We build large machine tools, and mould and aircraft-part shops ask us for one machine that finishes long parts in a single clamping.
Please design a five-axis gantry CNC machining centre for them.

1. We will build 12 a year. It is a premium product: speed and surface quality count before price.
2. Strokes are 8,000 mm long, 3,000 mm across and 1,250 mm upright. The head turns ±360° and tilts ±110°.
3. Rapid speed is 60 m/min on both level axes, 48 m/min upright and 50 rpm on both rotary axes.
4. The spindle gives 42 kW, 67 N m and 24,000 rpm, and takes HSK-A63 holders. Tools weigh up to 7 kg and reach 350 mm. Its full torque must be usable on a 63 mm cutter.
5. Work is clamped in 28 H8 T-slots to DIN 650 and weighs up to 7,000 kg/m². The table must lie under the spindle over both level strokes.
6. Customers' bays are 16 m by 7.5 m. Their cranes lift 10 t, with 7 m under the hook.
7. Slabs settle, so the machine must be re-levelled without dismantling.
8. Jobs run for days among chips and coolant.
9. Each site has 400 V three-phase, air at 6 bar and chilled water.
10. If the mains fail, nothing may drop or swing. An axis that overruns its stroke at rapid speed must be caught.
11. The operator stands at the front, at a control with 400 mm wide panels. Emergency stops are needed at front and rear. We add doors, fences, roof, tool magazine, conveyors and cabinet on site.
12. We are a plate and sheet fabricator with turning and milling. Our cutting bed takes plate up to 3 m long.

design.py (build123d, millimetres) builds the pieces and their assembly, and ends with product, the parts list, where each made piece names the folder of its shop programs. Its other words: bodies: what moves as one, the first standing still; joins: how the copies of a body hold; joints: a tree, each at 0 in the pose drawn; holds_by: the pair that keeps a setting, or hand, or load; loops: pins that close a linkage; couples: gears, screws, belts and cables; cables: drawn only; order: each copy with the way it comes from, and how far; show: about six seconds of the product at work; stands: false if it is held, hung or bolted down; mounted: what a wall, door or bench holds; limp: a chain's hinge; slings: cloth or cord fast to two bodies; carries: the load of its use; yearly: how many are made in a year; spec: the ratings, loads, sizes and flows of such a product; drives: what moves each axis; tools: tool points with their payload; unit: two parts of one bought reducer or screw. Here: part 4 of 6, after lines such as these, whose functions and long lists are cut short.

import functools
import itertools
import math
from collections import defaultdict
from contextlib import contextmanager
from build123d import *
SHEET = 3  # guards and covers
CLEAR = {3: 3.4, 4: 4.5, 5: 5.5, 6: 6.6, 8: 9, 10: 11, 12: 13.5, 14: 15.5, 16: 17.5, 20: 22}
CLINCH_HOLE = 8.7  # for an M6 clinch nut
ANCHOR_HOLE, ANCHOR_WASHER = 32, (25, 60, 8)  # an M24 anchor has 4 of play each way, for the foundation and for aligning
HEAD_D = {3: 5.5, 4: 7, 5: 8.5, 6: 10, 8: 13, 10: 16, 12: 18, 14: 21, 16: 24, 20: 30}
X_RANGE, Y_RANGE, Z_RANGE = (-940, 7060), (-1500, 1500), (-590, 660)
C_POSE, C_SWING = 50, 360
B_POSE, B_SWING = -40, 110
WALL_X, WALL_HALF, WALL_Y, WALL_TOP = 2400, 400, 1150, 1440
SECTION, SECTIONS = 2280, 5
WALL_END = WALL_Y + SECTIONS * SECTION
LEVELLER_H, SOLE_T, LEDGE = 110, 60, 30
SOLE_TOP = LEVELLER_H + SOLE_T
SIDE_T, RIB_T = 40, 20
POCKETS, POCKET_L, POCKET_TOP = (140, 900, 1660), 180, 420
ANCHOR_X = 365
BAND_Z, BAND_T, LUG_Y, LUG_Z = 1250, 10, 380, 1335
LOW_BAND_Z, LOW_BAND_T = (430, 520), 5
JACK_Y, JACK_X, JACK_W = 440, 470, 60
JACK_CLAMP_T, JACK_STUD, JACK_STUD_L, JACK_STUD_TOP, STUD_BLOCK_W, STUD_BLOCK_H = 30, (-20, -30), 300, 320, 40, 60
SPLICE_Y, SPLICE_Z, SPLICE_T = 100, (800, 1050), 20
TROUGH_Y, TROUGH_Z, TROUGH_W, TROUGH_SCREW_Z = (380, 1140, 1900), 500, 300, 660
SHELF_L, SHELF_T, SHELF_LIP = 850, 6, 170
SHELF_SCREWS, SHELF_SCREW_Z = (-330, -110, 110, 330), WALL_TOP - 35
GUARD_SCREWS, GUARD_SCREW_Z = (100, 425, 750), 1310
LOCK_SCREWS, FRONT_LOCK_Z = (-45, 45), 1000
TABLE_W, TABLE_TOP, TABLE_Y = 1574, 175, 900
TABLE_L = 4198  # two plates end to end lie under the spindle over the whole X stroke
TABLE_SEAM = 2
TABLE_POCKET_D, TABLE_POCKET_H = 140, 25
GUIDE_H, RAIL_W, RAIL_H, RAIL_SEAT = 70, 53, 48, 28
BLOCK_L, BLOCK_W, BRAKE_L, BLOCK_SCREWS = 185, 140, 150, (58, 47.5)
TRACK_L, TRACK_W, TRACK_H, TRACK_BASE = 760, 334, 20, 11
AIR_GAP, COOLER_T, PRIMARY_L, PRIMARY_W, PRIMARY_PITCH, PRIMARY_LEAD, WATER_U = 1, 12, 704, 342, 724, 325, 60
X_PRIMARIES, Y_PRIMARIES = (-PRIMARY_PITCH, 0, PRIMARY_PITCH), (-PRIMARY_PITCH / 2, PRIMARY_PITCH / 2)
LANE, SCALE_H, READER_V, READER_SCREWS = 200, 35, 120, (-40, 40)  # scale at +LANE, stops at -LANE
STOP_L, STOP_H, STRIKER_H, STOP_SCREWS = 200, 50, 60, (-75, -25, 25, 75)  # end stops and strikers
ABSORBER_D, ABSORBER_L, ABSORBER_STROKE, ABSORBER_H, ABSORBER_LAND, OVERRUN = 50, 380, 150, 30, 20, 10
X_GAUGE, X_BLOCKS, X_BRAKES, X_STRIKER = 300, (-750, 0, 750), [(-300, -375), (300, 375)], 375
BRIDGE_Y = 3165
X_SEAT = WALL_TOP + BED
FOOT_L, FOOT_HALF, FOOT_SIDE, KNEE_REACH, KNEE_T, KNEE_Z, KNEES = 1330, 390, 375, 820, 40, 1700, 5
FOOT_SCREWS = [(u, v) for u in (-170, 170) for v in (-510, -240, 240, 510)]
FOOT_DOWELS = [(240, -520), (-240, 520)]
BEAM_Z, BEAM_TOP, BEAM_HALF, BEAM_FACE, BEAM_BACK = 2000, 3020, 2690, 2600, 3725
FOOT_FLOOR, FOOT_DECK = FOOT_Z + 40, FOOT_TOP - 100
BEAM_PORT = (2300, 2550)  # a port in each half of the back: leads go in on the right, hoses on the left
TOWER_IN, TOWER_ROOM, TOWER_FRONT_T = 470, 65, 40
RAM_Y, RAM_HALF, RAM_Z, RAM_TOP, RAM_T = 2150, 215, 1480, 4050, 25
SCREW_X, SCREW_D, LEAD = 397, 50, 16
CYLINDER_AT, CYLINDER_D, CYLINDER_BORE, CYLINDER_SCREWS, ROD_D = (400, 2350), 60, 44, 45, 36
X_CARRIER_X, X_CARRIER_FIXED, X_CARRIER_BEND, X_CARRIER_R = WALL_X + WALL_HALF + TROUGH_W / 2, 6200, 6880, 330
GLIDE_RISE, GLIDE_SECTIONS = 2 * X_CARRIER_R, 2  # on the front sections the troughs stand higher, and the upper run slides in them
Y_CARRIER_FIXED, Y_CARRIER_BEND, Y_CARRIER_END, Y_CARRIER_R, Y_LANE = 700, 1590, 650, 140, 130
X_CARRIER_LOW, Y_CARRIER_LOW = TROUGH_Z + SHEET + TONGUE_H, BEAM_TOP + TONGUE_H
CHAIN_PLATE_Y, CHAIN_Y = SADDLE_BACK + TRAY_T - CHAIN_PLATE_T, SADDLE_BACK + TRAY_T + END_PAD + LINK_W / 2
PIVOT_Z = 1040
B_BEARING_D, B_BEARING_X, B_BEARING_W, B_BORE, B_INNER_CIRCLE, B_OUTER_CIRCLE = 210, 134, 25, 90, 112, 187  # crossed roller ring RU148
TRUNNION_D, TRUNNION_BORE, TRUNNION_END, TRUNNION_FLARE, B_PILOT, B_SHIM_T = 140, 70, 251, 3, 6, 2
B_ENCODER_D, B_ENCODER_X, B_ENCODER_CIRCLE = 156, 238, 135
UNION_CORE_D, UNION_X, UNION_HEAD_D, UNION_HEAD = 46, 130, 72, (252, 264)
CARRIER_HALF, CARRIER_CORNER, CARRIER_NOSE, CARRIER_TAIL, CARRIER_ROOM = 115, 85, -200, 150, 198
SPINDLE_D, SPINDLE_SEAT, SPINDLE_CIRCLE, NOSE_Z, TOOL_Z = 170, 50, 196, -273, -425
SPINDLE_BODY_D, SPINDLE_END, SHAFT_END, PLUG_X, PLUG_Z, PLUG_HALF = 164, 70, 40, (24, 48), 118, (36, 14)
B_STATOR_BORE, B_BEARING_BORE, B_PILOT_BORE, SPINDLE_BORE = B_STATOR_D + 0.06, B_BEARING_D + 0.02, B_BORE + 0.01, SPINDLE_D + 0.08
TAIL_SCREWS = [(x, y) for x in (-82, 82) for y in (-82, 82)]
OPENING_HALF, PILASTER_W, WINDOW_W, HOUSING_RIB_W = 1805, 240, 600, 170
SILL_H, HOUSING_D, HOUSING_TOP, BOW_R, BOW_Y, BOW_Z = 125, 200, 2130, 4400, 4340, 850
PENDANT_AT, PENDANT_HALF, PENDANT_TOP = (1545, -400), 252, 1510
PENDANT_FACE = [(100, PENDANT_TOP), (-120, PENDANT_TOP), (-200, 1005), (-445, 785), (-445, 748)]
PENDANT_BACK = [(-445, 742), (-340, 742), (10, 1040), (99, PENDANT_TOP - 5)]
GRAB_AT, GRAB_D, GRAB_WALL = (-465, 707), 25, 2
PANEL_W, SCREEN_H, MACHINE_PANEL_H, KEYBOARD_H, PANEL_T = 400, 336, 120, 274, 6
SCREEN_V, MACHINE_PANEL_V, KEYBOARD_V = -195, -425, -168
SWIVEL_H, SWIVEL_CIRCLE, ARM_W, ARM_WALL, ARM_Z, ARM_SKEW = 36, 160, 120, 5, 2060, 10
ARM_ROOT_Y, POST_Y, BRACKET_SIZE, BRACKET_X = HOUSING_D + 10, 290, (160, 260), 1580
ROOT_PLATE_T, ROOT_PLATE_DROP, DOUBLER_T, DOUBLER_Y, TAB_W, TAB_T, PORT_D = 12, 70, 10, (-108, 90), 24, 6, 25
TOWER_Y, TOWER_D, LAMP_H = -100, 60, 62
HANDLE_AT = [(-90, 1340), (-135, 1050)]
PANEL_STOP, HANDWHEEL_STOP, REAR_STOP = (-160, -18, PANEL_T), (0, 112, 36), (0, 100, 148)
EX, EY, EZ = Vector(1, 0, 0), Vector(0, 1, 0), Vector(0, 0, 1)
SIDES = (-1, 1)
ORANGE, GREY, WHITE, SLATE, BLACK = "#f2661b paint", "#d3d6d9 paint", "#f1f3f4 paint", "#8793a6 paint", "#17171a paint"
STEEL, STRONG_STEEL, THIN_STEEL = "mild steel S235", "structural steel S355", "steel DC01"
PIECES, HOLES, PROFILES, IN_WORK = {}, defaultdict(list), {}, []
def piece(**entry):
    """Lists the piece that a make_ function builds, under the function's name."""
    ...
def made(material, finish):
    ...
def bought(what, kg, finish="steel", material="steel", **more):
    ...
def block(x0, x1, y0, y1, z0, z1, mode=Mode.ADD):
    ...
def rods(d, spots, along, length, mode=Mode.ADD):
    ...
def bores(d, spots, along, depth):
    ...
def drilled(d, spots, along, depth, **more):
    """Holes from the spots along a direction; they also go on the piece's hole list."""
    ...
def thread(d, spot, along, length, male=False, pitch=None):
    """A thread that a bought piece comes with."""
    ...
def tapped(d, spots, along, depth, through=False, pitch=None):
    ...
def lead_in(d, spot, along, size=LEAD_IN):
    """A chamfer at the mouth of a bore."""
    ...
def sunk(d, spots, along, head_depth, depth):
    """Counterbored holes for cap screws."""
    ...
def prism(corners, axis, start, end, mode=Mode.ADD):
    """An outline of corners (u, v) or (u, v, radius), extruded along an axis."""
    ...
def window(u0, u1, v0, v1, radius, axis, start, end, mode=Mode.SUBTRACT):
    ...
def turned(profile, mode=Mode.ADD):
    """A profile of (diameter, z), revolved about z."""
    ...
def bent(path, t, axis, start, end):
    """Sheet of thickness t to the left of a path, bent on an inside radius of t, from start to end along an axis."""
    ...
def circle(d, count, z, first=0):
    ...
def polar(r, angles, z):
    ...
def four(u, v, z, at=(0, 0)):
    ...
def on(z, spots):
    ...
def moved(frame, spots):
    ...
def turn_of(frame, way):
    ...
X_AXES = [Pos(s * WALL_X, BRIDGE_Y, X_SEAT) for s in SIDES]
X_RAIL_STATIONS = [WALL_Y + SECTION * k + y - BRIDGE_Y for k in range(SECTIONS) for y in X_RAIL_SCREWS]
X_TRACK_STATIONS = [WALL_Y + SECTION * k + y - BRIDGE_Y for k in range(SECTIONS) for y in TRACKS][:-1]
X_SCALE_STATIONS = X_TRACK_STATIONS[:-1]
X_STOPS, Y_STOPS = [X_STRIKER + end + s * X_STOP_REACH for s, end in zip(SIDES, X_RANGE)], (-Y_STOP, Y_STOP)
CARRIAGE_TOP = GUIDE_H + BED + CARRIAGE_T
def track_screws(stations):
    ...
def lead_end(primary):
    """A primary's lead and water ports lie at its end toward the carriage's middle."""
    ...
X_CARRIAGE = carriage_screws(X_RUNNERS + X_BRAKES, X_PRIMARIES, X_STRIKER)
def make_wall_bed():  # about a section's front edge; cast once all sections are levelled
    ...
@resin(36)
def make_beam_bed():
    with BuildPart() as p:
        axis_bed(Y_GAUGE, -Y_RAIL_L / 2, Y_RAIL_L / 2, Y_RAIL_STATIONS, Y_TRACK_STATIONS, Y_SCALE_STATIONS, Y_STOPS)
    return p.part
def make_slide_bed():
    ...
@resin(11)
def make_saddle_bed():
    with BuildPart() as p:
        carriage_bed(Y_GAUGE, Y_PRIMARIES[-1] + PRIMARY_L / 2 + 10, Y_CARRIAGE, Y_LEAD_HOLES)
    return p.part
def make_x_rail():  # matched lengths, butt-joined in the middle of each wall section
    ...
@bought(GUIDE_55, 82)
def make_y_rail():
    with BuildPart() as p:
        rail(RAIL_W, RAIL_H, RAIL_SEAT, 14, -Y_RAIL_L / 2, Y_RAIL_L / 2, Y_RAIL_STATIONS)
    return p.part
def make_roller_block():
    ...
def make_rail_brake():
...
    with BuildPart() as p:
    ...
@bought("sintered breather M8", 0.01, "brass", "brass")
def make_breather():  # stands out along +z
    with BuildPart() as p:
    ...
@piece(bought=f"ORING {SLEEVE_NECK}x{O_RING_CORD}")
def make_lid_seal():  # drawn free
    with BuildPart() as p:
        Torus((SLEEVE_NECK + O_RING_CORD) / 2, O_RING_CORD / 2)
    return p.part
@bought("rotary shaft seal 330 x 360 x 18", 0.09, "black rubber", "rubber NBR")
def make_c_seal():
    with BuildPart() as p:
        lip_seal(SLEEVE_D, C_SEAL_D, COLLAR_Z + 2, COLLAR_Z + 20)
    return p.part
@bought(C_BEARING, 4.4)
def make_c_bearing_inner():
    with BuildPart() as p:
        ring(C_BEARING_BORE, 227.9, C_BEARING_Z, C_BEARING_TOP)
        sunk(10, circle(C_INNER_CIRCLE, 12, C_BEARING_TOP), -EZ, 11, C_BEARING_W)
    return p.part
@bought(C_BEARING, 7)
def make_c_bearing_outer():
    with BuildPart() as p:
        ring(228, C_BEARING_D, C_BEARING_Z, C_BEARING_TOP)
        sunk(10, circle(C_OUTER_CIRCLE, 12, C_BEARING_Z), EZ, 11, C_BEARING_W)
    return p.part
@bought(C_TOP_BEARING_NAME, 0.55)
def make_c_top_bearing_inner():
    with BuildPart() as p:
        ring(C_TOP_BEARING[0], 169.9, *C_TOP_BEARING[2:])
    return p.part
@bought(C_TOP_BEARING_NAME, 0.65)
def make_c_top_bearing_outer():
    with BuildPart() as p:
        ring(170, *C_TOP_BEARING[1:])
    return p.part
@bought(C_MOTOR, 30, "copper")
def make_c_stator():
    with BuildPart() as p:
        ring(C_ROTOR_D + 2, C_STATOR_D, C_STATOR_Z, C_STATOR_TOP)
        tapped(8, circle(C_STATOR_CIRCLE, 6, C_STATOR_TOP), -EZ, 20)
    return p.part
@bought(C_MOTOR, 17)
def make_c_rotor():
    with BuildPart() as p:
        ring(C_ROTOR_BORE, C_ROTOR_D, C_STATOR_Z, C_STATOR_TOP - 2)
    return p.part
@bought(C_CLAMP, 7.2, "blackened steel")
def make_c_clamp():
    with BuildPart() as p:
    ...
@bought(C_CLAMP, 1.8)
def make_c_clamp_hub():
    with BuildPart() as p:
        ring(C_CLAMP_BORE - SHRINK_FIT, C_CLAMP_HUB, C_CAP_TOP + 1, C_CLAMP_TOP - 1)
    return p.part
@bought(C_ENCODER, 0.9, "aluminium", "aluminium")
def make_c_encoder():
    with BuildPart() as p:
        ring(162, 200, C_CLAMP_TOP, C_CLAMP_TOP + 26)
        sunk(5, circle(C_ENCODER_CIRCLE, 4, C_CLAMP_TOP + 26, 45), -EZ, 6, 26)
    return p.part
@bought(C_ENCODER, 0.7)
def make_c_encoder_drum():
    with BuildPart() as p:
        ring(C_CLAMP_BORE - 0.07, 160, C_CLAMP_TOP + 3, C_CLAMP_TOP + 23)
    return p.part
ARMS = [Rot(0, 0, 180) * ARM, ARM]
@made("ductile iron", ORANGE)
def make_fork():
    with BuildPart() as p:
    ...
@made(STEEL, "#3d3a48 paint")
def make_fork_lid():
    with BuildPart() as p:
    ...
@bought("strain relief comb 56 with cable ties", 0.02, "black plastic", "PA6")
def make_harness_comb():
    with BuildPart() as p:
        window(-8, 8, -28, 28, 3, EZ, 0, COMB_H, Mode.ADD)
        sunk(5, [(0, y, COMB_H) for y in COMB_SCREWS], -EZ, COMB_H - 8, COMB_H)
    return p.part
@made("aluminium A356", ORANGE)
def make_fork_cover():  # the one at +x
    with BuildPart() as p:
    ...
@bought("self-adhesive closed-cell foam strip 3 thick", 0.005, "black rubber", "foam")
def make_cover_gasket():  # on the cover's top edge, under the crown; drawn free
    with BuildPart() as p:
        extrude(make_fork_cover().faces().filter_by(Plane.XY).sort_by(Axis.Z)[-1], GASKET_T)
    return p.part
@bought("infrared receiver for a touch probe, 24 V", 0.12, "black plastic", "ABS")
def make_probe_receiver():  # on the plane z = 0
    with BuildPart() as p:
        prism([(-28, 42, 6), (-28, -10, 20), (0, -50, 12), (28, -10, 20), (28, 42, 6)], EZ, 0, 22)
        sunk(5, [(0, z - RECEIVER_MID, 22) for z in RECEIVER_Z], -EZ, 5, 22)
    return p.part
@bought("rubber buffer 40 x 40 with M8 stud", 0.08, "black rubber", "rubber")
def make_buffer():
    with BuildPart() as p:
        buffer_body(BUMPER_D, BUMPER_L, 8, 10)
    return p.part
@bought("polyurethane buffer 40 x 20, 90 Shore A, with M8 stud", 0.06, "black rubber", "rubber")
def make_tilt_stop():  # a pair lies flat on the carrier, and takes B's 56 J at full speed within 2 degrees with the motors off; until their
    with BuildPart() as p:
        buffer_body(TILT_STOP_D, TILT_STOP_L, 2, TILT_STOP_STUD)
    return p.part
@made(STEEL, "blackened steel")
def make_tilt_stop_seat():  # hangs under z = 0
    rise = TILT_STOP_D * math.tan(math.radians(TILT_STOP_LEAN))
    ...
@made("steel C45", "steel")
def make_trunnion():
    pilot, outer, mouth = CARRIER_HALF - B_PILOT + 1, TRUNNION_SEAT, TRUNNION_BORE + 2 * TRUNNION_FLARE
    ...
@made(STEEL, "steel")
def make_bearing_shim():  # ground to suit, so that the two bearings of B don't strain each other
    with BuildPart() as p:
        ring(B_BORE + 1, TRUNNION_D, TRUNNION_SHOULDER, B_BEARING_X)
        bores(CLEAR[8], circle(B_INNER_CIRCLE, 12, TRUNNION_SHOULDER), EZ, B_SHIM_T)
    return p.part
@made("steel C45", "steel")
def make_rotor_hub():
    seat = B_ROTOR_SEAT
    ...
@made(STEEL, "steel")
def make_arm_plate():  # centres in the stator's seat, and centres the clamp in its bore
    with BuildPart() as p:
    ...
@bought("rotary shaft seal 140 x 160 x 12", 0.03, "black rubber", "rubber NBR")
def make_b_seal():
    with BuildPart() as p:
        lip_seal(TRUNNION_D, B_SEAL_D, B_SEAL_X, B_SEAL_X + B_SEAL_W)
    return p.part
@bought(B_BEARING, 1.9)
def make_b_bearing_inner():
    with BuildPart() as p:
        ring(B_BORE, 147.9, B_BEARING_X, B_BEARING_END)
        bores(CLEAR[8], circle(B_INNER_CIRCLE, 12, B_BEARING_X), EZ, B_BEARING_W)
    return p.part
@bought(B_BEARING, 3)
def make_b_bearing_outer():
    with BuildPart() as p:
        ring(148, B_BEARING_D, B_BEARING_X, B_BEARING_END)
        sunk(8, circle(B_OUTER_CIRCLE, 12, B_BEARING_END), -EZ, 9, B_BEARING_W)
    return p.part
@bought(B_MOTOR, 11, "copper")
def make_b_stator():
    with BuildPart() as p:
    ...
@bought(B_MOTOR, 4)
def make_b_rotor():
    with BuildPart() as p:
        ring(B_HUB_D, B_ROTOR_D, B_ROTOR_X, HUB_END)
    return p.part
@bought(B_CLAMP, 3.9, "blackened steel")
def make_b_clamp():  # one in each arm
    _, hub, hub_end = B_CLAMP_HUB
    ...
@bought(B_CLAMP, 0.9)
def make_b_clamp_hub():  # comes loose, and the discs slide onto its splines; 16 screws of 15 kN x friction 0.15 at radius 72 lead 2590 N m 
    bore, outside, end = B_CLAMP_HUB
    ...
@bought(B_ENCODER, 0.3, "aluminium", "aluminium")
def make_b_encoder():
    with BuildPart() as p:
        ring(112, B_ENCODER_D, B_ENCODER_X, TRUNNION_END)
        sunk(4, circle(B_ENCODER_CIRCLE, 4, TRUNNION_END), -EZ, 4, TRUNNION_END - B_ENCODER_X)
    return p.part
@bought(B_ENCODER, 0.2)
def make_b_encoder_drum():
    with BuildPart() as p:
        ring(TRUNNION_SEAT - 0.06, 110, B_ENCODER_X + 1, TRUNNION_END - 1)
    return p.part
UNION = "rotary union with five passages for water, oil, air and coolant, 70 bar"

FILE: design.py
UNION_END, UNION_SCREWS = UNION_X - 6, circle(B_ENCODER_CIRCLE, 2, B_ENCODER_X + 12)


@bought(UNION, 1.7, "stainless steel")
def make_union_core():  # two lugs keep it from turning
    low, high = UNION_HEAD
    with BuildPart() as p:
        turned([(0, UNION_X + 0.1), (UNION_CORE_D, UNION_X + 0.1), (UNION_CORE_D, low), (UNION_HEAD_D, low), (UNION_HEAD_D, high), (0, high)])
        block(-B_ENCODER_CIRCLE / 2, B_ENCODER_CIRCLE / 2, -6, 6, low, low + 3)
        rods(14, [(x, y, B_ENCODER_X) for x, y, _ in UNION_SCREWS], EZ, low + 3 - B_ENCODER_X)
        sunk(4, [(x, y, low + 3) for x, y, _ in UNION_SCREWS], -EZ, low + 3 - UNION_SCREWS[0][2], low + 3 - B_ENCODER_X)
    return p.part


@bought(UNION, 0.8, "aluminium", "aluminium")
def make_union_sleeve():
    outside = TRUNNION_BORE + 0.08
    with BuildPart() as p:
        turned([(0, UNION_END), (outside - 2, UNION_END), (outside - 2, TRUNNION_END - 31), (outside, TRUNNION_END - 30), (outside, TRUNNION_END), (UNION_CORE_D + 0.1, TRUNNION_END), (UNION_CORE_D + 0.1, UNION_X), (0, UNION_X)])
    return p.part


# ---------------------------------------------------------------- spindle carrier and spindle; the tool points along -z

CARRIER_SECTION = [(0, CARRIER_HALF), (CARRIER_CORNER + 6, CARRIER_HALF - 2, 12), (CARRIER_HALF, CARRIER_CORNER + 4, 12)]
SPINDLE_FLANGE_Z, SPINDLE_ANGLES = CARRIER_NOSE - 32, (45, 135, 225, 315, 0, 180)
NOZZLES = polar(80, (250, 290), SPINDLE_FLANGE_Z)


def carrier_outline():
    """Eight sides, drafted from the plane x = 0."""
    quarter = CARRIER_SECTION[1:]
    right = quarter + [(x, -y, *r) for x, y, *r in quarter[::-1]]
    return [CARRIER_SECTION[0], *right, (0, -CARRIER_HALF), *[(-x, y, *r) for x, y, *r in right[::-1]]]


@made("ductile iron", ORANGE)
def make_spindle_carrier():
    with BuildPart() as p:
        prism(carrier_outline(), EZ, CARRIER_NOSE, CARRIER_TAIL)
        bores(SPINDLE_BORE, [(0, 0, CARRIER_NOSE)], EZ, SPINDLE_SEAT)
        lead_in(SPINDLE_BORE, (0, 0, CARRIER_NOSE), EZ)
        bores(CARRIER_ROOM, [(0, 0, CARRIER_TAIL)], -EZ, CARRIER_TAIL - CARRIER_NOSE - SPINDLE_SEAT)  # cored
        for s, arm in zip(SIDES, ARMS):
            bores(B_PILOT_BORE, [(s * CARRIER_HALF, 0, 0)], EX * -s, B_PILOT)
            lead_in(B_PILOT_BORE, (s * CARRIER_HALF, 0, 0), EX * -s)
            bores(TRUNNION_BORE, [(s * CARRIER_HALF, 0, 0)], EX * -s, 40)
            tapped(8, moved(arm, circle(B_INNER_CIRCLE, 12, CARRIER_HALF)), EX * -s, 42, through=True)
        tapped(8, polar(SPINDLE_CIRCLE / 2, SPINDLE_ANGLES, CARRIER_NOSE), EZ, 24)
        tapped(6, on(CARRIER_TAIL, TAIL_SCREWS), -EZ, 18)
    return p.part


@made(STEEL, ORANGE)
def make_tail_cap():
    with BuildPart() as p:
        prism(carrier_outline(), EZ, CARRIER_TAIL, CARRIER_TAIL + 4)
        drilled(CLEAR[6], on(CARRIER_TAIL + 4, TAIL_SCREWS), -EZ, 4)
    return p.part


SPINDLE = "motor spindle HSK-A63, 400 V, 42 kW, 67 N m, 24000 rpm, with drawbar, encoder, tool switches and two keyed multi-way plugs"


@bought(SPINDLE, 52, "#1b1b20 paint")
def make_spindle_housing():
    with BuildPart() as p:
        turned([(90.1, NOSE_Z + 5), (112, NOSE_Z + 5), (136, SPINDLE_FLANGE_Z), (216, SPINDLE_FLANGE_Z), (222, SPINDLE_FLANGE_Z + 3), (222, CARRIER_NOSE), (SPINDLE_D, CARRIER_NOSE),
                (SPINDLE_D, CARRIER_NOSE + SPINDLE_SEAT), (SPINDLE_BODY_D, CARRIER_NOSE + SPINDLE_SEAT + 3), (SPINDLE_BODY_D, SPINDLE_END), (0, SPINDLE_END), (0, SHAFT_END + 0.1), (90.1, SHAFT_END + 0.1)])
        window(-PLUG_X[0], PLUG_X[0], -PLUG_HALF[0] - 10, PLUG_HALF[0] + 10, 6, EZ, SPINDLE_END, CARRIER_TAIL - 10, Mode.ADD)  # the sockets' block, under the tail cap
        sunk(8, polar(SPINDLE_CIRCLE / 2, SPINDLE_ANGLES, SPINDLE_FLANGE_Z), EZ, 9, CARRIER_NOSE - SPINDLE_FLANGE_Z)
        tapped(8, NOZZLES, EZ, 12)
    return p.part


@bought(SPINDLE, 0.2, "black plastic", "PA6")
def make_spindle_plug():  # the one at +x takes the leads, the one at -x the hoses
    half_w, half_h = PLUG_HALF
    with BuildPart() as p:
        window(-half_w, half_w, PLUG_Z - half_h, PLUG_Z + half_h, 4, EX, *PLUG_X, Mode.ADD)
    return p.part


@bought(SPINDLE, 17)
def make_spindle_shaft():  # nose to DIN 69063, HSK-A63
    with BuildPart() as p:
        turned([(48, NOSE_Z), (88, NOSE_Z), (90, NOSE_Z + 1), (90, SHAFT_END), (0, SHAFT_END), (0, NOSE_Z + 34), (44.6, NOSE_Z + 34)])
    return p.part


@bought("shrink fit chuck HSK-A63 x 12, 110 long", 1.0)
def make_tool_holder():
    with BuildPart() as p:
        turned([(0, NOSE_Z + 32), (44.82, NOSE_Z + 32), (48.02, NOSE_Z), (63, NOSE_Z), (63, NOSE_Z - 14), (55, NOSE_Z - 17), (55, NOSE_Z - 19), (63, NOSE_Z - 22), (63, NOSE_Z - 26), (34, NOSE_Z - 26),
                (24, NOSE_Z - 110), (11.98, NOSE_Z - 110), (11.98, NOSE_Z - 69), (0, NOSE_Z - 69)])
    return p.part


@piece(bought="carbide ball end mill 12 x 83", finish="steel", material="carbide")
def make_cutter():
    with BuildPart() as p:
        rods(12, [(0, 0, TOOL_Z)], EZ, 83)
        fillet(p.edges().sort_by(Axis.Z)[0], 5.5)
    return p.part


@bought("jointed coolant nozzle M8", 0.02, "#1f4fb0 plastic", "acetal (POM)")
def make_coolant_nozzle():  # stands out along +z
    with BuildPart() as p:
        turned([(0, -8), (8, -8), (8, 0), (18, 0), *[(d, 6 + 6 * k) for k, d in enumerate([18, 12] * 3 + [18])], (5, 62), (0, 62)])
        thread(8, (0, 0, 0), -EZ, 8, male=True)
    return p.part


# ---------------------------------------------------------------- pendant and its arm, about the swivel's axis


def panel_plane(top, bottom):
    """The outside of a flat of the case, from the middle of its upper edge; v runs up the slope."""
    up = Vector(0, top[0] - bottom[0], top[1] - bottom[1]).normalized()
    return Plane((0, *top), x_dir=EX, z_dir=EX.cross(up))


UPPER_FACE, LOWER_FACE = panel_plane(*PENDANT_FACE[1:3]), panel_plane(*PENDANT_FACE[2:4])
PANELS = [(UPPER_FACE.location * Pos(0, SCREEN_V, 0), SCREEN_H), (UPPER_FACE.location * Pos(0, MACHINE_PANEL_V, 0), MACHINE_PANEL_H), (LOWER_FACE.location * Pos(0, KEYBOARD_V, 0), KEYBOARD_H)]
CASE_HALF = PENDANT_HALF - SHEET
COIL_PORT = (-120, 1015)


def panel_screws(height, z=0):
    return four(PANEL_W / 2 - 9, height / 2 - 9, z)


@made(THIN_STEEL, WHITE)
def make_pendant_face():
    with BuildPart() as p:
        bent(PENDANT_FACE, SHEET, EX, -CASE_HALF, CASE_HALF)
        for frame, height in PANELS:
            with BuildSketch(Plane(frame)) as opening:
                RectangleRounded(PANEL_W - 36, height - 36, 4)
            extrude(opening.sketch, -SHEET, mode=Mode.SUBTRACT)
            tapped(3, moved(frame, panel_screws(height)), turn_of(frame, -EZ), SHEET, through=True)
        bores(60, [(0, 0, PENDANT_TOP)], -EZ, SHEET)
        drilled(CLEAR[8], circle(SWIVEL_CIRCLE, 4, PENDANT_TOP, 45), -EZ, SHEET)
    return p.part


DOUBLER_Z = PENDANT_TOP - SHEET - DOUBLER_T


@made(STEEL, WHITE)
def make_pendant_doubler():  # takes a lean on the case from its sides to the swivel
    with BuildPart() as p:
        block(-CASE_HALF, CASE_HALF, *DOUBLER_Y, DOUBLER_Z, DOUBLER_Z + DOUBLER_T)
        bores(60, [(0, 0, DOUBLER_Z)], EZ, DOUBLER_T)
        drilled(CLEAR[8], circle(SWIVEL_CIRCLE, 4, DOUBLER_Z, 45), EZ, DOUBLER_T)
    return p.part


@made(THIN_STEEL, WHITE)
def make_pendant_back():
    with BuildPart() as p:
        bent(PENDANT_BACK, SHEET, EX, -CASE_HALF, CASE_HALF)
    return p.part


def pendant_side():
    nose = [(GRAB_AT[0] - 22, 748, 10), (GRAB_AT[0] - 22, GRAB_AT[1] - 20, 10), (-400, GRAB_AT[1] - 20)]
    prism([*PENDANT_FACE[:-1], *nose, *PENDANT_BACK[2:3]], EX, -SHEET / 2, SHEET / 2)


@made(THIN_STEEL, WHITE)
def make_pendant_left_side():  # about its mid-plane
    with BuildPart() as p:
        pendant_side()
        tapped(12, [(-SHEET / 2, *COIL_PORT)], EX, SHEET, through=True, pitch=1.5)
    return p.part


@bought("cable gland M12 x 1.5 for 6 mm cord", 0.005, "black plastic", "PA6")
def make_cable_gland():  # stands out along +z
    with BuildPart() as p:
        with BuildSketch():
            RegularPolygon(7.5, 6, major_radius=False)
        extrude(amount=12)
        turned([(0, -8), (12, -8), (12, 12), (14, 12), (11, 18), (0, 18)])
        bores(6.2, [(0, 0, -8)], EZ, 26)
        thread(12, (0, 0, 0), -EZ, 8, male=True, pitch=1.5)
    return p.part


@made(THIN_STEEL, WHITE)
def make_pendant_right_side():  # about its mid-plane
    with BuildPart() as p:
        pendant_side()
        bores(CLINCH_HOLE, [(SHEET / 2, y, z) for y, z in HANDLE_AT], -EX, SHEET)
    return p.part


@made(STEEL, WHITE)
def make_grab_rail():
    with BuildPart() as p:
        rods(GRAB_D, [(-CASE_HALF, 0, 0)], EX, 2 * CASE_HALF)
        bores(GRAB_D - 2 * GRAB_WALL, [(-CASE_HALF, 0, 0)], EX, 2 * CASE_HALF)
    return p.part


def panel(height, depth):
    window(-PANEL_W / 2, PANEL_W / 2, -height / 2, height / 2, 5, EZ, 0, PANEL_T, Mode.ADD)
    block(22 - PANEL_W / 2, PANEL_W / 2 - 22, 22 - height / 2, height / 2 - 22, -depth, 0)
    bores(CLEAR[3], panel_screws(height), EZ, PANEL_T)


def key_field(*fields):
    """Keys on one foil: each field is (u, v, columns, rows, pitch across, pitch up, width, height)."""
    with BuildSketch(Plane.XY.offset(PANEL_T)) as keys:
        for u, v, columns, rows, du, dv, width, height in fields:
            with Locations((u, v)):
                with GridLocations(du, dv, columns, rows):
                    Rectangle(width, height)
    extrude(keys.sketch, 3)


SCREEN = "control screen 15 inch with soft keys, 24 V"
GLASS_AT, GLASS_W, GLASS_H, GLASS_BED, BED_T = (-16, 22), 304, 228, 2, 1


def pane(room, z0, z1, mode=Mode.ADD):
    x, y = GLASS_AT
    block(x - GLASS_W / 2 - room, x + GLASS_W / 2 + room, y - GLASS_H / 2 - room, y + GLASS_H / 2 + room, z0, z1, mode)


@bought(SCREEN, 3.2, "#39434a plastic", "ABS")
def make_screen_unit():
    with BuildPart() as p:
        panel(SCREEN_H, 40)
        pane(1.5, GLASS_BED, PANEL_T, Mode.SUBTRACT)
        key_field((-16, -120, 9, 1, 39, 1, 20, 14), (168, 10, 1, 8, 1, 34, 20, 14))
    return p.part


@bought(SCREEN, 0.01, "black rubber", "foam")
def make_screen_gasket():
    with BuildPart() as p:
        pane(0, GLASS_BED, GLASS_BED + BED_T)
        pane(-6, GLASS_BED, GLASS_BED + BED_T, Mode.SUBTRACT)
    return p.part


@bought(SCREEN, 0.5, "#dcebf5 plastic", "glass")
def make_screen_glass():
    with BuildPart() as p:
        pane(0, GLASS_BED + BED_T, PANEL_T - 0.5)
    return p.part


@bought("machine operating panel 400 x 120, 24 V", 1.0, "#33383c plastic", "ABS")
def make_machine_panel():
    with BuildPart() as p:
        panel(MACHINE_PANEL_H, 25)
        key_field((-10, 0, 12, 3, 20, 22, 16, 17))
        rods(24, [*four(21, 21, PANEL_T, (150, 0)), (-163, 30, PANEL_T)], EZ, 8)
        button_hole(PANEL_STOP)
        bores(16, [PANEL_STOP], -EZ, PANEL_T + 25)
    return p.part


@bought("control keyboard 400 x 274 with overrides and touch pad, 24 V", 2.4, "#33383c plastic", "ABS")
def make_keyboard():
    with BuildPart() as p:
        panel(KEYBOARD_H, 14)
        key_field((-55, 75, 13, 5, 20, 20, 16, 16), (140, 75, 4, 5, 21, 20, 16, 16), (-85, -25, 3, 2, 21, 20, 16, 16), (25, -25, 5, 2, 21, 20, 16, 16), (-20, -88, 9, 2, 21, 20, 16, 16),
                  (140, -22, 3, 3, 21, 20, 16, 16), (140, -92, 1, 1, 1, 1, 70, 52))
        rods(26, [(-160, v, PANEL_T) for v in (-25, -90)], EZ, 16)
    return p.part


HANDWHEEL_NAME = "portable electronic handwheel 24 V with stop button and holding magnet"


@bought(HANDWHEEL_NAME, 0.8, "#4b4a63 plastic", "ABS")
def make_handwheel():  # its back on z = 0
    with BuildPart() as p:
        window(-38, 38, -145, 145, 14, EZ, 0, 36, Mode.ADD)
        rods(60, [(0, -95, 36)], EZ, 20)
        with Locations((0, 15, 36)):
            with GridLocations(21, 24, 3, 5):
                Box(16, 17, 6)
        rods(16, [(0, -145, 18)], -EY, 50)
        block(-25, 25, -100, 100, 0, 4, Mode.SUBTRACT)
    return p.part


@bought(HANDWHEEL_NAME, 0.01, "#d3161c plastic", "ABS")
def make_handwheel_stop():
    with BuildPart() as p:
        turned([(0, 0), *MUSHROOM])
    return p.part


@bought(HANDWHEEL_NAME, 0.19, "black plastic", "ferrite magnet")
def make_holding_magnet():
    with BuildPart() as p:
        block(-25, 25, -100, 100, 0, 4)
    return p.part


HANDLE_SPAN = math.dist(*HANDLE_AT)


@bought("bow handle 293", 0.25, "#2a2c3c plastic", "PA6")
def make_side_handle():  # stands on z = 0
    half = HANDLE_SPAN / 2
    with BuildPart() as p:
        prism([(-half - 16, 0), (-half - 16, 20), (-half + 15, 62, 15), (half - 15, 62, 15), (half + 16, 20), (half + 16, 0), (half - 18, 0), (half - 30, 40, 8), (30 - half, 40, 8), (18 - half, 0)], EX, -13, 13)
        sunk(6, [(0, s * half, 62) for s in SIDES], -EZ, 52, 62)
    return p.part


SWIVEL = "pendant swivel coupling with friction brake and stops, 180 degrees"
SWIVEL_TOP = PENDANT_TOP + SWIVEL_H


@bought(SWIVEL, 1.0, BLACK, "aluminium")
def make_swivel_upper():
    with BuildPart() as p:
        turned([(70.1, PENDANT_TOP + 12.1), (130, PENDANT_TOP + 12.1), (130, SWIVEL_TOP - 14), (150, SWIVEL_TOP - 14), (150, SWIVEL_TOP), (50, SWIVEL_TOP), (50, SWIVEL_TOP - 5.9), (70.1, SWIVEL_TOP - 5.9)])
        tapped(6, four(70, 0, SWIVEL_TOP)[::2] + four(0, 70, SWIVEL_TOP)[:2], -EZ, 13)
    return p.part


@bought(SWIVEL, 0.8, BLACK, "aluminium")
def make_swivel_lower():
    with BuildPart() as p:
        turned([(50, PENDANT_TOP), (180, PENDANT_TOP), (180, PENDANT_TOP + 12), (70, PENDANT_TOP + 12), (70, SWIVEL_TOP - 6), (50, SWIVEL_TOP - 6)])
        tapped(8, circle(SWIVEL_CIRCLE, 4, PENDANT_TOP, 45), EZ, 12)
    return p.part


def square_tube(w, h, start, end):
    """Along z."""
    window(-w / 2, w / 2, -h / 2, h / 2, 2 * ARM_WALL, EZ, start, end, Mode.ADD)
    window(ARM_WALL - w / 2, w / 2 - ARM_WALL, ARM_WALL - h / 2, h / 2 - ARM_WALL, ARM_WALL, EZ, start, end)


ARM_PLATE_T = 10


@made(STEEL, WHITE)
def make_drop_plate():
    with BuildPart() as p:
        window(-78, 78, -78, 78, 20, EZ, SWIVEL_TOP, SWIVEL_TOP + ARM_PLATE_T, Mode.ADD)
        bores(50, [(0, 0, SWIVEL_TOP)], EZ, ARM_PLATE_T)
        drilled(CLEAR[6], circle(140, 4, SWIVEL_TOP), EZ, ARM_PLATE_T)
    return p.part


@made(STEEL, WHITE)
def make_drop_tube():
    with BuildPart() as p:
        square_tube(ARM_W - 20, ARM_W - 20, SWIVEL_TOP + ARM_PLATE_T, ARM_Z)
    return p.part


ARM_NOSE, ARM_L = 65, (ARM_ROOT_Y - PENDANT_AT[1]) / math.cos(math.radians(ARM_SKEW))
TOWER_AT = TOWER_Y - PENDANT_AT[1]


@made(STEEL, WHITE)
def make_arm_tube():  # along z from the swivel's axis, its top toward -y
    slope = math.tan(math.radians(ARM_SKEW))
    with BuildPart() as p:
        square_tube(ARM_W, ARM_W, -ARM_NOSE, ARM_L + ARM_W)
        prism([(-ARM_W, ARM_L - slope * ARM_W), (ARM_W, ARM_L + slope * ARM_W), (ARM_W, 2 * ARM_L), (-ARM_W, 2 * ARM_L)], EY, -ARM_W, ARM_W, Mode.SUBTRACT)
        drilled(PORT_D, [(0, ARM_W / 2, 0)], -EY, ARM_WALL)
        tapped(20, [(0, -ARM_W / 2, TOWER_AT)], EY, ARM_WALL, through=True, pitch=1.5)
    return p.part


def cap_screws(height, z=0):
    """A cap is screwed to two tabs in the tube's mouth, and comes off to draw the cables."""
    return [(0, s * (height / 2 - ARM_WALL - TAB_W / 2), z) for s in SIDES]


def tube_cap(width, height):
    window(-width / 2, width / 2, -height / 2, height / 2, 2 * ARM_WALL, EZ, -SHEET, 0, Mode.ADD)
    drilled(CLEAR[6], cap_screws(height), -EZ, SHEET)


@made(STEEL, WHITE)
def make_cap_tab():
    with BuildPart() as p:
        block(-TAB_W, TAB_W, -TAB_W / 2, TAB_W / 2, 0, TAB_T)
        tapped(6, [(0, 0, 0)], EZ, TAB_T, through=True)
    return p.part


@made(THIN_STEEL, WHITE)
def make_arm_cap():
    with BuildPart() as p:
        tube_cap(ARM_W, ARM_W)
    return p.part


POST_X = OPENING_HALF - 2 + ARM_W / 2
ARM_ROOT_X = PENDANT_AT[0] + (ARM_ROOT_Y - PENDANT_AT[1]) * math.tan(math.radians(ARM_SKEW))
BRACKET_Z, BRACKET_L = ARM_Z - 10, POST_X - ARM_W / 2 - ROOT_PLATE_T - BRACKET_X
BRACKET_MID = BRACKET_Z + BRACKET_SIZE[1] / 2
BRACKET_PORT = (-BRACKET_SIZE[0] / 2, ARM_Z + ARM_W / 2 - BRACKET_MID, ARM_ROOT_X - BRACKET_X)


@made(STEEL, WHITE)
def make_arm_bracket():  # along z, from its free end to the post
    with BuildPart() as p:
        square_tube(*BRACKET_SIZE, 0, BRACKET_L)
        drilled(PORT_D, [BRACKET_PORT], EX, ARM_WALL)
    return p.part


@made(STEEL, WHITE)
def make_bracket_root():  # closes the bracket, and reaches down the post for its welds
    width, height = BRACKET_SIZE
    with BuildPart() as p:
        window(-width / 2, width / 2, -height / 2 - ROOT_PLATE_DROP, height / 2, 2 * ARM_WALL, EZ, BRACKET_L, BRACKET_L + ROOT_PLATE_T, Mode.ADD)
        bores(2 * PORT_D, [(0, POST_PORT_Z[1] - BRACKET_MID, BRACKET_L)], EZ, ROOT_PLATE_T)
    return p.part


@made(THIN_STEEL, WHITE)
def make_bracket_cap():
    with BuildPart() as p:
        tube_cap(*BRACKET_SIZE)
    return p.part


POST_TOP, POST_PORT_Z = HOUSING_TOP - 5, (150, 2085)


@made(STEEL, WHITE)
def make_arm_post():  # stands behind the right housing
    with BuildPart() as p:
        square_tube(ARM_W, ARM_W, ARM_PLATE_T, POST_TOP)
        drilled(PORT_D, [(ARM_W / 2, 0, POST_PORT_Z[0])], -EX, ARM_WALL)
        drilled(PORT_D, [(-ARM_W / 2, 0, POST_PORT_Z[1])], EX, ARM_WALL)
        tapped(6, [(0, ARM_W / 2, FRONT_LOCK_Z + dz) for dz in LOCK_SCREWS], -EY, ARM_WALL, through=True)
    return p.part


@made(STEEL, WHITE)
def make_post_foot():  # anchored to the foundation
    with BuildPart() as p:
        window(-110, 110, -75, 170, 15, EZ, 0, ARM_PLATE_T, Mode.ADD)
        drilled(CLEAR[16], [(s * 85, y, ARM_PLATE_T) for s in SIDES for y in (-45, 140)], -EZ, ARM_PLATE_T)
    return p.part


SIGNAL_TOWER = "signal tower 60, 24 V LED, three tiers"
TOWER_BASE_H = 150


@bought(SIGNAL_TOWER, 0.3, "white plastic", "ABS")
def make_tower_base():
    with BuildPart() as p:
        turned([(12, -8), (20, -8), (20, 0), (TOWER_D + 6, 0), (TOWER_D + 6, 12), (TOWER_D, 16), (TOWER_D, TOWER_BASE_H), (0, TOWER_BASE_H), (0, 20), (12, 20)])
        thread(20, (0, 0, 0), -EZ, 8, male=True, pitch=1.5)
    return p.part


def lamp_tier(k):
    z = TOWER_BASE_H + k * LAMP_H
    turned([(0, z), (TOWER_D - 4, z), (TOWER_D - 4, z + 8), (TOWER_D, z + 8), (TOWER_D, z + LAMP_H), (0, z + LAMP_H)])


@bought(SIGNAL_TOWER, 0.1, "#1f6b4a plastic", "PC")
def make_green_lamp():
    with BuildPart() as p:
        lamp_tier(0)
    return p.part


@bought(SIGNAL_TOWER, 0.1, "#e5a91a plastic", "PC")
def make_amber_lamp():
    with BuildPart() as p:
        lamp_tier(1)
    return p.part


@bought(SIGNAL_TOWER, 0.1, "#d3161c plastic", "PC")
def make_red_lamp():
    with BuildPart() as p:
        lamp_tier(2)
    return p.part


# ---------------------------------------------------------------- standard parts


@functools.cache
def make_screw(name):
    """Cap screws to ISO 4762, hexagon bolts to ISO 4017, set screws to ISO 4026."""
    kind, size = name.rsplit(" ", 1)
    d, length = (int(n) for n in size[1:].split("x"))
    with BuildPart() as p:
        rods(d, [(0, 0, 0)], -EZ, length)
        if kind == "Screw":
            rods(HEAD_D[d], [(0, 0, 0)], EZ, d)
        with BuildSketch(Plane.XY.offset(d if kind == "Screw" else 0)):
            RegularPolygon({"Screw": 0.4, "Bolt": 0.75, "Set screw": 0.25}[kind] * d, 6, major_radius=False)
        extrude(amount=(0.625 if kind == "Bolt" else -0.5) * d, mode=Mode.ADD if kind == "Bolt" else Mode.SUBTRACT)
    return p.part


@functools.cache
def make_dowel(name):
    """To ISO 2338."""
    d, length = (int(n) for n in name.split()[1].split("x"))
    with BuildPart() as p:
        rods(d, [(0, 0, 0)], EZ, length)
        chamfer(p.edges().filter_by(GeomType.CIRCLE), d / 10)
    return p.part

@piece(bought="CLINCH M6")
def make_clinch_nut():
    with BuildPart() as p:
        turned([(6, -0.9), (CLINCH_HOLE, -0.9), (CLINCH_HOLE, 0), (11, 0), (11, 4), (6, 4)])
    return p.part


@bought("push-in grommet 25 with bore 21", 0.003, "black rubber", "rubber")
def make_grommet():  # its flange stands on z = 0
    with BuildPart() as p:
        turned([(21, -7), (24, -7), (PORT_D + 0.4, -5), (PORT_D + 0.4, 0), (31, 0), (31, 2), (21, 2)])
    return p.part


@piece(bought="ISO4032 M20")
def make_hexagon_nut():
    with BuildPart() as p:
        with BuildSketch():
            RegularPolygon(15, 6, major_radius=False)
            Circle(10, mode=Mode.SUBTRACT)
        extrude(amount=18)
    return p.part


# ---------------------------------------------------------------- putting it together: places, bodies, joins and order
# Cap screws are of grade 12.9, and go in to their torque with thread locker.

PLACES, BODIES, JOINS, STEPS, MOVES_WITH = defaultdict(list), defaultdict(list), [], [[]], ["frame"]
STANDARD = {"Screw": "ISO4762", "Bolt": "ISO4017", "Set screw": "ISO4026"}
HERE = Location()


def copies(make, *places, body=None):
    """Names further copies of a piece at these places."""
    name = getattr(make, "name", make)
    names = [f"{name}-{len(PLACES[name]) + k + 1}" for k in range(len(places))]
    PLACES[name] += places
    BODIES[body or MOVES_WITH[-1]] += names
    return names


def step(names, way=EZ, travel=400, path=None, pushed=None):
    """pushed: copies that are slid out of the way meanwhile, and how far."""
    moves = {"path": [tuple(Vector(leg)) for leg in path]} if path else {"from": tuple(round(v, 6) for v in Vector(way)), "travel": travel}
    STEPS[-1].append({"put": list(names), **moves, **({"aside": {name: tuple(pushed[1]) for name in pushed[0]}} if pushed else {})})
    return names


def fit(make, *places, body=None, **how):
    return step(copies(make, *places, body=body), **how)

def screws(size, frames, spots, along, kind="Screw", body=None, travel=None, **how):
    """Screws that go in along a direction at the spots under their heads, in each of the frames."""
    name = f"{kind} {size}"
    PIECES.setdefault(name, {"bought": f"{STANDARD[kind]} {size}"})
    ways = defaultdict(list)
    for frame in frames if isinstance(frames, list) else [frames]:
        places = [frame * Plane(spot, z_dir=-Vector(along)).location for spot in spots]
        ways[tuple(round(v, 6) + 0 for v in turn_of(frame, -Vector(along)))] += copies(name, *places, body=body)
    for way, names in ways.items():
        step(names, way, travel or int(size.split("x")[1]) + 30, **how)


def join(how, these, those):
    JOINS.extend([a, b, how] for a in these for b in those)


def weld(make, places, to, **how):
    """MAG fillets; butt seams between the beam's halves, dressed flush."""
    names = fit(make, *places, **how)
    join("weld", names, to)
    return names


def pour(make, places, onto):
    """A resin bed, which bonds to what it is cast on."""
    names = copies(make, *places)
    STEPS[-1].append({"put": names, "in_place": "poured"})
    join("glue", names, onto)


def dowels(size, frame, spots, along, into, travel=100):
    """Dowels that are driven in along a direction, until their ends lie at the spots."""
    name = f"Dowel {size}"
    PIECES.setdefault(name, {"bought": f"ISO2338 {size}"})
    names = fit(name, *[frame * Plane(spot, z_dir=along).location for spot in spots], way=turn_of(frame, -along), travel=travel)
    join("press", names, into)
    return names


def nearest(make, frame):
    """The name of the copy that stands nearest to a frame."""
    gaps = [(at.position - frame.position).length for at in PLACES[make.name]]
    return f"{make.name}-{gaps.index(min(gaps)) + 1}"


def clinch(sheet, frame, spots, out):
    """Clinch nuts that stand out from a sheet at the spots."""
    join("press", fit(make_clinch_nut, *[frame * Plane(spot, z_dir=out).location for spot in spots], way=turn_of(frame, out), travel=15), sheet)


def grommet(wall, frame, spot, out):
    join("press", fit(make_grommet, frame * Plane(spot, z_dir=out).location, way=turn_of(frame, out), travel=15), wall)


@contextmanager
def aside(name, **how):
    """What is put inside is built on the bench, and then brought in as one."""
    STEPS.append([])
    yield
    steps = STEPS.pop()
    STEPS[-1].append({"group": name, "steps": steps})
    step([f"@{name}"], **how)


@contextmanager
def moving_with(body):
    MOVES_WITH.append(body)
    yield
    MOVES_WITH.pop()


def facing(at, z_dir, x_dir):
    return Plane(at, x_dir=x_dir, z_dir=z_dir).location


def half_turn(side):
    return Rot(0, 0, 0 if side > 0 else 180)


def turned_over(side, low, high):
    """A saddle plate that reaches from low to high, as drawn or turned over to -x."""
    return HERE if side > 0 else Pos(0, 0, low + high) * Rot(0, 180, 0)


def section(side, k):
    return Pos(side * WALL_X, WALL_Y + k * SECTION, 0)


WALL_SECTIONS = [(s, k) for s in SIDES for k in range(SECTIONS)]
TABLES = [Pos(s * (TABLE_W + TABLE_SEAM) / 2, TABLE_Y + (k + 0.5) * (TABLE_L + TABLE_SEAM), 0) for s in SIDES for k in range(2)]
SHELVES = {(s, end): Pos(s * WALL_X, WALL_END if end > 0 else WALL_Y, 0) * half_turn(end) for s in SIDES for end in SIDES}
SLIDES = [Pos(s * WALL_X, BRIDGE_Y, 0) for s in SIDES]
BRIDGE = Pos(0, BRIDGE_Y, 0)
Z_DRIVES = [Pos(s * SCREW_X, RAM_Y, 0) for s in SIDES]
CYLINDERS = [Pos(s * CYLINDER_AT[0], CYLINDER_AT[1], 0) for s in SIDES]
HEAD = Pos(0, RAM_Y, PIVOT_Z)
FORK = HEAD * Rot(0, 0, C_POSE)
TILT = FORK * Rot(B_POSE, 0, 0)
PENDANT = Pos(*PENDANT_AT, 0)
PENDANT_ARM = PENDANT * Rot(0, 0, -ARM_SKEW)
X_CARRIER = Pos(X_CARRIER_X, X_CARRIER_FIXED, X_CARRIER_LOW) * Rot(0, 0, 90)
Y_CARRIERS = [BRIDGE * half_turn(s) * Pos(Y_CARRIER_FIXED, Y_LANE, Y_CARRIER_LOW) for s in SIDES]
CHAINS = [[Pos(0, CHAIN_Y, 0) * half_turn(s) * at for at in LINKS] for s in SIDES]
CHAIN_BODIES = [["saddle", *(f"{side} chain link {k}" for k in range(1, len(LINKS) - 1)), "ram"] for side in ("left", "right")]
WALL_MANIFOLD, CONNECTOR_BOX = [section(1, k) * facing((WALL_HALF, (TROUGH_Y[1] + TROUGH_Y[2]) / 2, TROUGH_SCREW_Z - 60), EX, EY) for k in range(2)]
BRIDGE_MANIFOLD, BRIDGE_BOX = [facing((s * BEAM_PORT[0], BEAM_BACK, BEAM_PORT[1]), EY, -EX) for s in SIDES]
FRONT_LOCK = facing((POST_X, POST_Y + ARM_W / 2, FRONT_LOCK_Z), EY, -EX)
REAR_LOCK = SHELVES[1, 1] * facing((-WALL_HALF, GUARD_SCREWS[-1], GUARD_SCREW_Z + LOCK_SCREWS[1]), -EX, -EY)
REAR_BOX = facing((WALL_X - WALL_HALF, WALL_END + (GUARD_SCREWS[0] + GUARD_SCREWS[1]) / 2, GUARD_SCREW_Z - 200), -EX, -EY)
SCREW_BODIES = ["left screw", "right screw"]
MOUNTED = []


def door_lock(at):
    fit(make_door_lock, at, way=turn_of(at, EZ), travel=100)
    screws("M6x25", at, [(0, v, 20) for v in LOCK_SCREWS], -EZ)


def build_walls():
    MOUNTED.extend(fit(make_leveller, *[section(s, k) * Pos(t * ANCHOR_X, y, 0) * half_turn(t) for s, k in WALL_SECTIONS for t in SIDES for y in POCKETS]))
    for s, k in WALL_SECTIONS:
        at, side_x = section(s, k), WALL_HALF - SIDE_T / 2
        with aside(f"{'left' if s < 0 else 'right'} wall section {k + 1}", travel=1600):
            sole = fit(make_wall_sole, at)
            webs = weld(make_wall_end, [at * Pos(0, y, 0) for y in (10, SECTION - 10 - SIDE_T)], sole)
            webs += weld(make_wall_rib, [at * Pos(0, y + POCKET_L / 2, 0) for y in POCKETS], sole)
            inner = weld(make_wall_inner_side, [at * Pos(-s * side_x, 0, 0)], sole + webs, way=EX * -s)
            outer = weld(make_wall_outer_side, [at * Pos(s * side_x, 0, 0)], sole + webs, way=EX * s)
            weld(make_wall_top, [at], inner + outer)
            band = weld(make_wall_band, [at * Pos(-s * (WALL_HALF + BAND_T / 2), 0, 0)], inner, way=EX * -s)
            weld(make_wall_low_band, [at * Pos(-s * (WALL_HALF + LOW_BAND_T / 2), 0, 0)], inner, way=EX * -s)
            weld(make_guard_lug, [at * Pos(-s * (WALL_HALF + BAND_T), LUG_Y, LUG_Z) * half_turn(-s)], band, way=EX * -s)
    sections = [section(s, k) for s, k in WALL_SECTIONS]
    for t in SIDES:
        fit(make_anchor_washer, *[at * Pos(t * ANCHOR_X, y, SOLE_TOP) for at in sections for y in POCKETS], path=[EZ * 10, EX * t * 200])
        screws("M24x110", sections, [(t * ANCHOR_X, y, SOLE_TOP + ANCHOR_WASHER[2]) for y in POCKETS], -EZ, "Bolt", path=[EZ * 120, EX * t * 200])
    for s in SIDES:
        splices = [section(s, k) * Pos(s * (WALL_HALF + SPLICE_T / 2), 0, 0) for k in range(1, SECTIONS)]
        fit(make_splice_plate, *splices, way=EX * s)
        screws("M20x50", splices, [(s * SPLICE_T / 2, t * SPLICE_Y, z) for t in SIDES for z in SPLICE_Z], EX * -s)
        jacks = [section(s, k) * Pos(-s * JACK_X, JACK_Y, 0) * half_turn(-s) for k in range(SECTIONS)]
        MOUNTED.extend(fit(make_stud_block, *[at * Pos(*JACK_STUD, 0) for at in jacks], way=EX * -s))
        fit(make_jack_stud, *[at * Pos(*JACK_STUD, JACK_STUD_TOP) for at in jacks], path=[EZ * 60, EX * -s * 200])
        MOUNTED.extend(fit(make_jack_post, *jacks, way=EX * -s))
        fit(make_hexagon_nut, *[at * facing((JACK_W, 0, LEVELLER_H + SOLE_T / 2), EX, EY) for at in jacks], way=EX * -s, travel=40)  # locks the jack bolt
        screws("M20x120", jacks, [(WALL_HALF + LEDGE + 120 - JACK_X, 0, LEVELLER_H + SOLE_T / 2)], -EX, "Bolt")
        fit(make_jack_clamp, *jacks, path=[EZ * 160, EX * -s * 200])
        fit(make_hexagon_nut, *[at * Pos(*JACK_STUD, SOLE_TOP + JACK_CLAMP_T) for at in jacks], travel=140)
    for (s, end), at in SHELVES.items():
        fit(make_bellows_shelf, at, way=EY * end)
        screws("M12x20", at, [(x, SHELF_T, SHELF_SCREW_Z) for x in SHELF_SCREWS], -EY)
    troughs = [section(1, k) * Pos(WALL_HALF, 0, GLIDE_RISE * (k < GLIDE_SECTIONS)) for k in range(SECTIONS)]
    first = troughs[GLIDE_SECTIONS]
    with aside("first trough", way=EX):
        clinch(fit(make_carrier_trough, first), first, TROUGH_NUTS, -EZ)
    fit(make_carrier_trough, *[at for at in troughs if at is not first], way=EX)
    screws("M10x25", troughs, [(SHEET, y, TROUGH_SCREW_Z) for y in TROUGH_Y], -EX)
    for make, at in ((make_wall_manifold, WALL_MANIFOLD), (make_connector_box, CONNECTOR_BOX)):
        fit(make, at, way=EX)
        screws("M10x25", at, on(4, WALL_BOX_EARS), -EZ, travel=300)
    step(copies(make_rear_stop_box, REAR_BOX) + copies(make_rear_box_handle, REAR_BOX), -EX)
    screws("M6x10", REAR_BOX, [(s * (GUARD_SCREWS[1] - GUARD_SCREWS[0]) / 2, 200, 4) for s in SIDES], -EZ, travel=200)
    fit(make_stop_button, REAR_BOX * Pos(*REAR_STOP), way=-EX)
    door_lock(REAR_LOCK)


def build_table():
    seat = TABLE_TOP - TABLE_POCKET_H
    MOUNTED.extend(fit(make_table_jack, *[at * jack for at in TABLES for jack in TABLE_JACKS]))
    for at in TABLES:
        fit(make_table_plate, at)
    fit(make_anchor_washer, *[at * Pos(x, y, seat) for at in TABLES for x, y in TABLE_ANCHORS], travel=60)
    screws("M24x90", TABLES, on(seat + ANCHOR_WASHER[2], TABLE_ANCHORS), -EZ, "Bolt")


def lay_tracks(axes, stations):
    for k in range(2):
        fit(make_magnet_track, *[axis * Pos(0, v, 0) for axis in axes for v in stations[k::2]], way=turn_of(axes[0], EZ))
    screws("M8x30", axes, on(TRACK_BASE, track_screws(stations)), -EZ)


def lay_rail(make_rail, at, size, stations, seat, make_block, blocks_at, body):
    """A rail comes with its blocks on, and they are slid along it to reach the screws under them."""
    blocks = copies(make_block, *[at * Pos(0, v, 0) for v in blocks_at], body=body)
    step(copies(make_rail, at) + blocks, turn_of(at, EZ))
    covered = [v for v in stations if min(abs(v - middle) for middle in blocks_at) < 0.6 * BLOCK_L]
    screws(size, at, [(0, v, seat) for v in stations if v not in covered], -EZ)
    screws(size, at, [(0, v, seat) for v in covered], -EZ, pushed=(blocks, turn_of(at, EY) * 1.5 * BLOCK_L))


def lay_axis(axes, make_rail, gauge, rail_stations, make_scale, scale_stations, stops, absorber, blocks_at, brakes, body):
    """Rails with their blocks and brakes, scale and end stops of a linear motor axis."""
    up = turn_of(axes[0], EZ)
    for axis, s in itertools.product(axes, SIDES):
        lay_rail(make_rail, axis * Pos(s * gauge, 0, 0), "M14x55", rail_stations, RAIL_SEAT, make_roller_block, blocks_at, body)
    fit(make_rail_brake, *[axis * Pos(u, v, 0) for axis in axes for u, v in brakes], body=body, way=up)
    fit(make_scale, *[axis * Pos(LANE, 0, 0) for axis in axes], way=up)
    screws("M6x35", axes, [(LANE, v, 20) for v in scale_stations], -EZ)
    places = [axis * Pos(-LANE, v, 0) * half_turn(way) for axis in axes for v, way in zip(stops, (1, -1))]
    fit(make_end_stop, *places, way=up)
    screws("M16x80", places, [(0, v, STOP_H) for v in STOP_SCREWS], -EZ)
    for at in places:
        seat = at * facing((0, STOP_L / 2 + ABSORBER_LAND, ABSORBER_H), EY, EX)
        step([name for make in absorber for name in copies(make, seat)], turn_of(at, EY), 60)


def hang_under(axis, plate, make_bed, primaries, striker, carriage):
    """Bed, primaries, striker and reading head under a carriage plate."""
    down = turn_of(axis, -EZ)
    pour(make_bed, [axis], plate)
    for make in (make_cooling_plate, make_motor_primary):
        fit(make, *[axis * Pos(0, v, 0) * half_turn(lead_end(v)) for v in primaries], way=down)
    fit(make_striker, axis * Pos(-LANE, striker, 0), way=down)
    fit(make_reading_head, axis * Pos(LANE, READER_V, 0), way=down)
    for s in SIDES:  # the outer ones come in from the plate's ends, behind what stands on it
        outer = [(u, v) for u, v in carriage["M10x120"] if s * v > TOWER_IN]
        screws("M10x120", axis, on(CARRIAGE_TOP, outer), -EZ, path=[down * -140, turn_of(axis, EY) * s * 800])
    screws("M10x120", axis, on(CARRIAGE_TOP, [(u, v) for u, v in carriage["M10x120"] if abs(v) < TOWER_IN]), -EZ)
    for size in ("M16x110", "M6x100"):
        screws(size, axis, on(CARRIAGE_TOP, carriage[size]), -EZ)


def split_tracks(stations, primaries, park):
    """A carriage goes onto its rails at the end of its stroke, where no magnets lie yet, and is then pushed over the others."""
    later = [v for v in stations if abs(v - park) < primaries[-1] + (PRIMARY_L + TRACK_L) / 2]
    return [v for v in stations if v not in later], later


def build_slides():
    first, later = split_tracks(X_TRACK_STATIONS, X_PRIMARIES, X_RANGE[1])
    for s, k in WALL_SECTIONS:
        pour(make_wall_bed, [section(s, k) * Pos(0, 0, X_SEAT)], [nearest(make_wall_top, section(s, k))])
    lay_axis(X_AXES, make_x_rail, X_GAUGE, X_RAIL_STATIONS, make_x_scale, X_SCALE_STATIONS, X_STOPS, (make_x_absorber_body, make_x_absorber_rod), X_BLOCKS, X_BRAKES, "bridge")
    lay_tracks(X_AXES, first)
    with moving_with("bridge"):
        for s, at, axis in zip(SIDES, SLIDES, X_AXES):
            name, foot = "left" if s < 0 else "right", at * half_turn(-s)
            with aside(f"{name} slide", path=[EY * X_RANGE[1], EZ * 400]):
                plate = fit(make_slide_plate, at)
                hang_under(axis, plate, make_slide_bed, X_PRIMARIES, X_STRIKER, X_CARRIAGE)
            screws("M14x110", axis, on(CARRIAGE_TOP, X_CARRIAGE["M14x110"]), -EZ)
            pour(make_foot_bed, [foot], plate)
            with aside(f"{name} foot", travel=600):
                base = fit(make_foot_base, foot)
                webs = weld(make_foot_web, [foot * Pos(0, y, 0) for y in (KNEE_T / 2 - FOOT_L / 2, 0, FOOT_L / 2 - KNEE_T / 2)], base)
                sides = weld(make_foot_side, [foot * Pos(t * (FOOT_SIDE - KNEE_T / 2), 0, 0) for t in SIDES], base + webs)
                top = weld(make_foot_top, [foot], sides)
                knees = weld(make_foot_knee, [foot * Pos(0, (FOOT_L - KNEE_T) * (k / (KNEES - 1) - 0.5), 0) for k in range(KNEES)], sides[1:] + top, way=EX * -s, travel=600)
                low, high = [Vector(x, 0, z) for x, z in KNEE_EDGE]
                band = foot * facing(high, (high - low).cross(EY), high - low)
                weld(make_knee_band, [band], knees, way=turn_of(band, -EZ), travel=100)
            screws("M20x80", at, on(FOOT_FLOOR, FOOT_SCREWS), -EZ, travel=500)
            dowels("20x70", at, on(FOOT_FLOOR - 2, FOOT_DOWELS), -EZ, plate, 500)
            screws("M20x30", foot, KNEE_PLUGS_AT, -EX)
            pour(make_bridge_bed, [foot], top)
    lay_tracks(X_AXES, later)
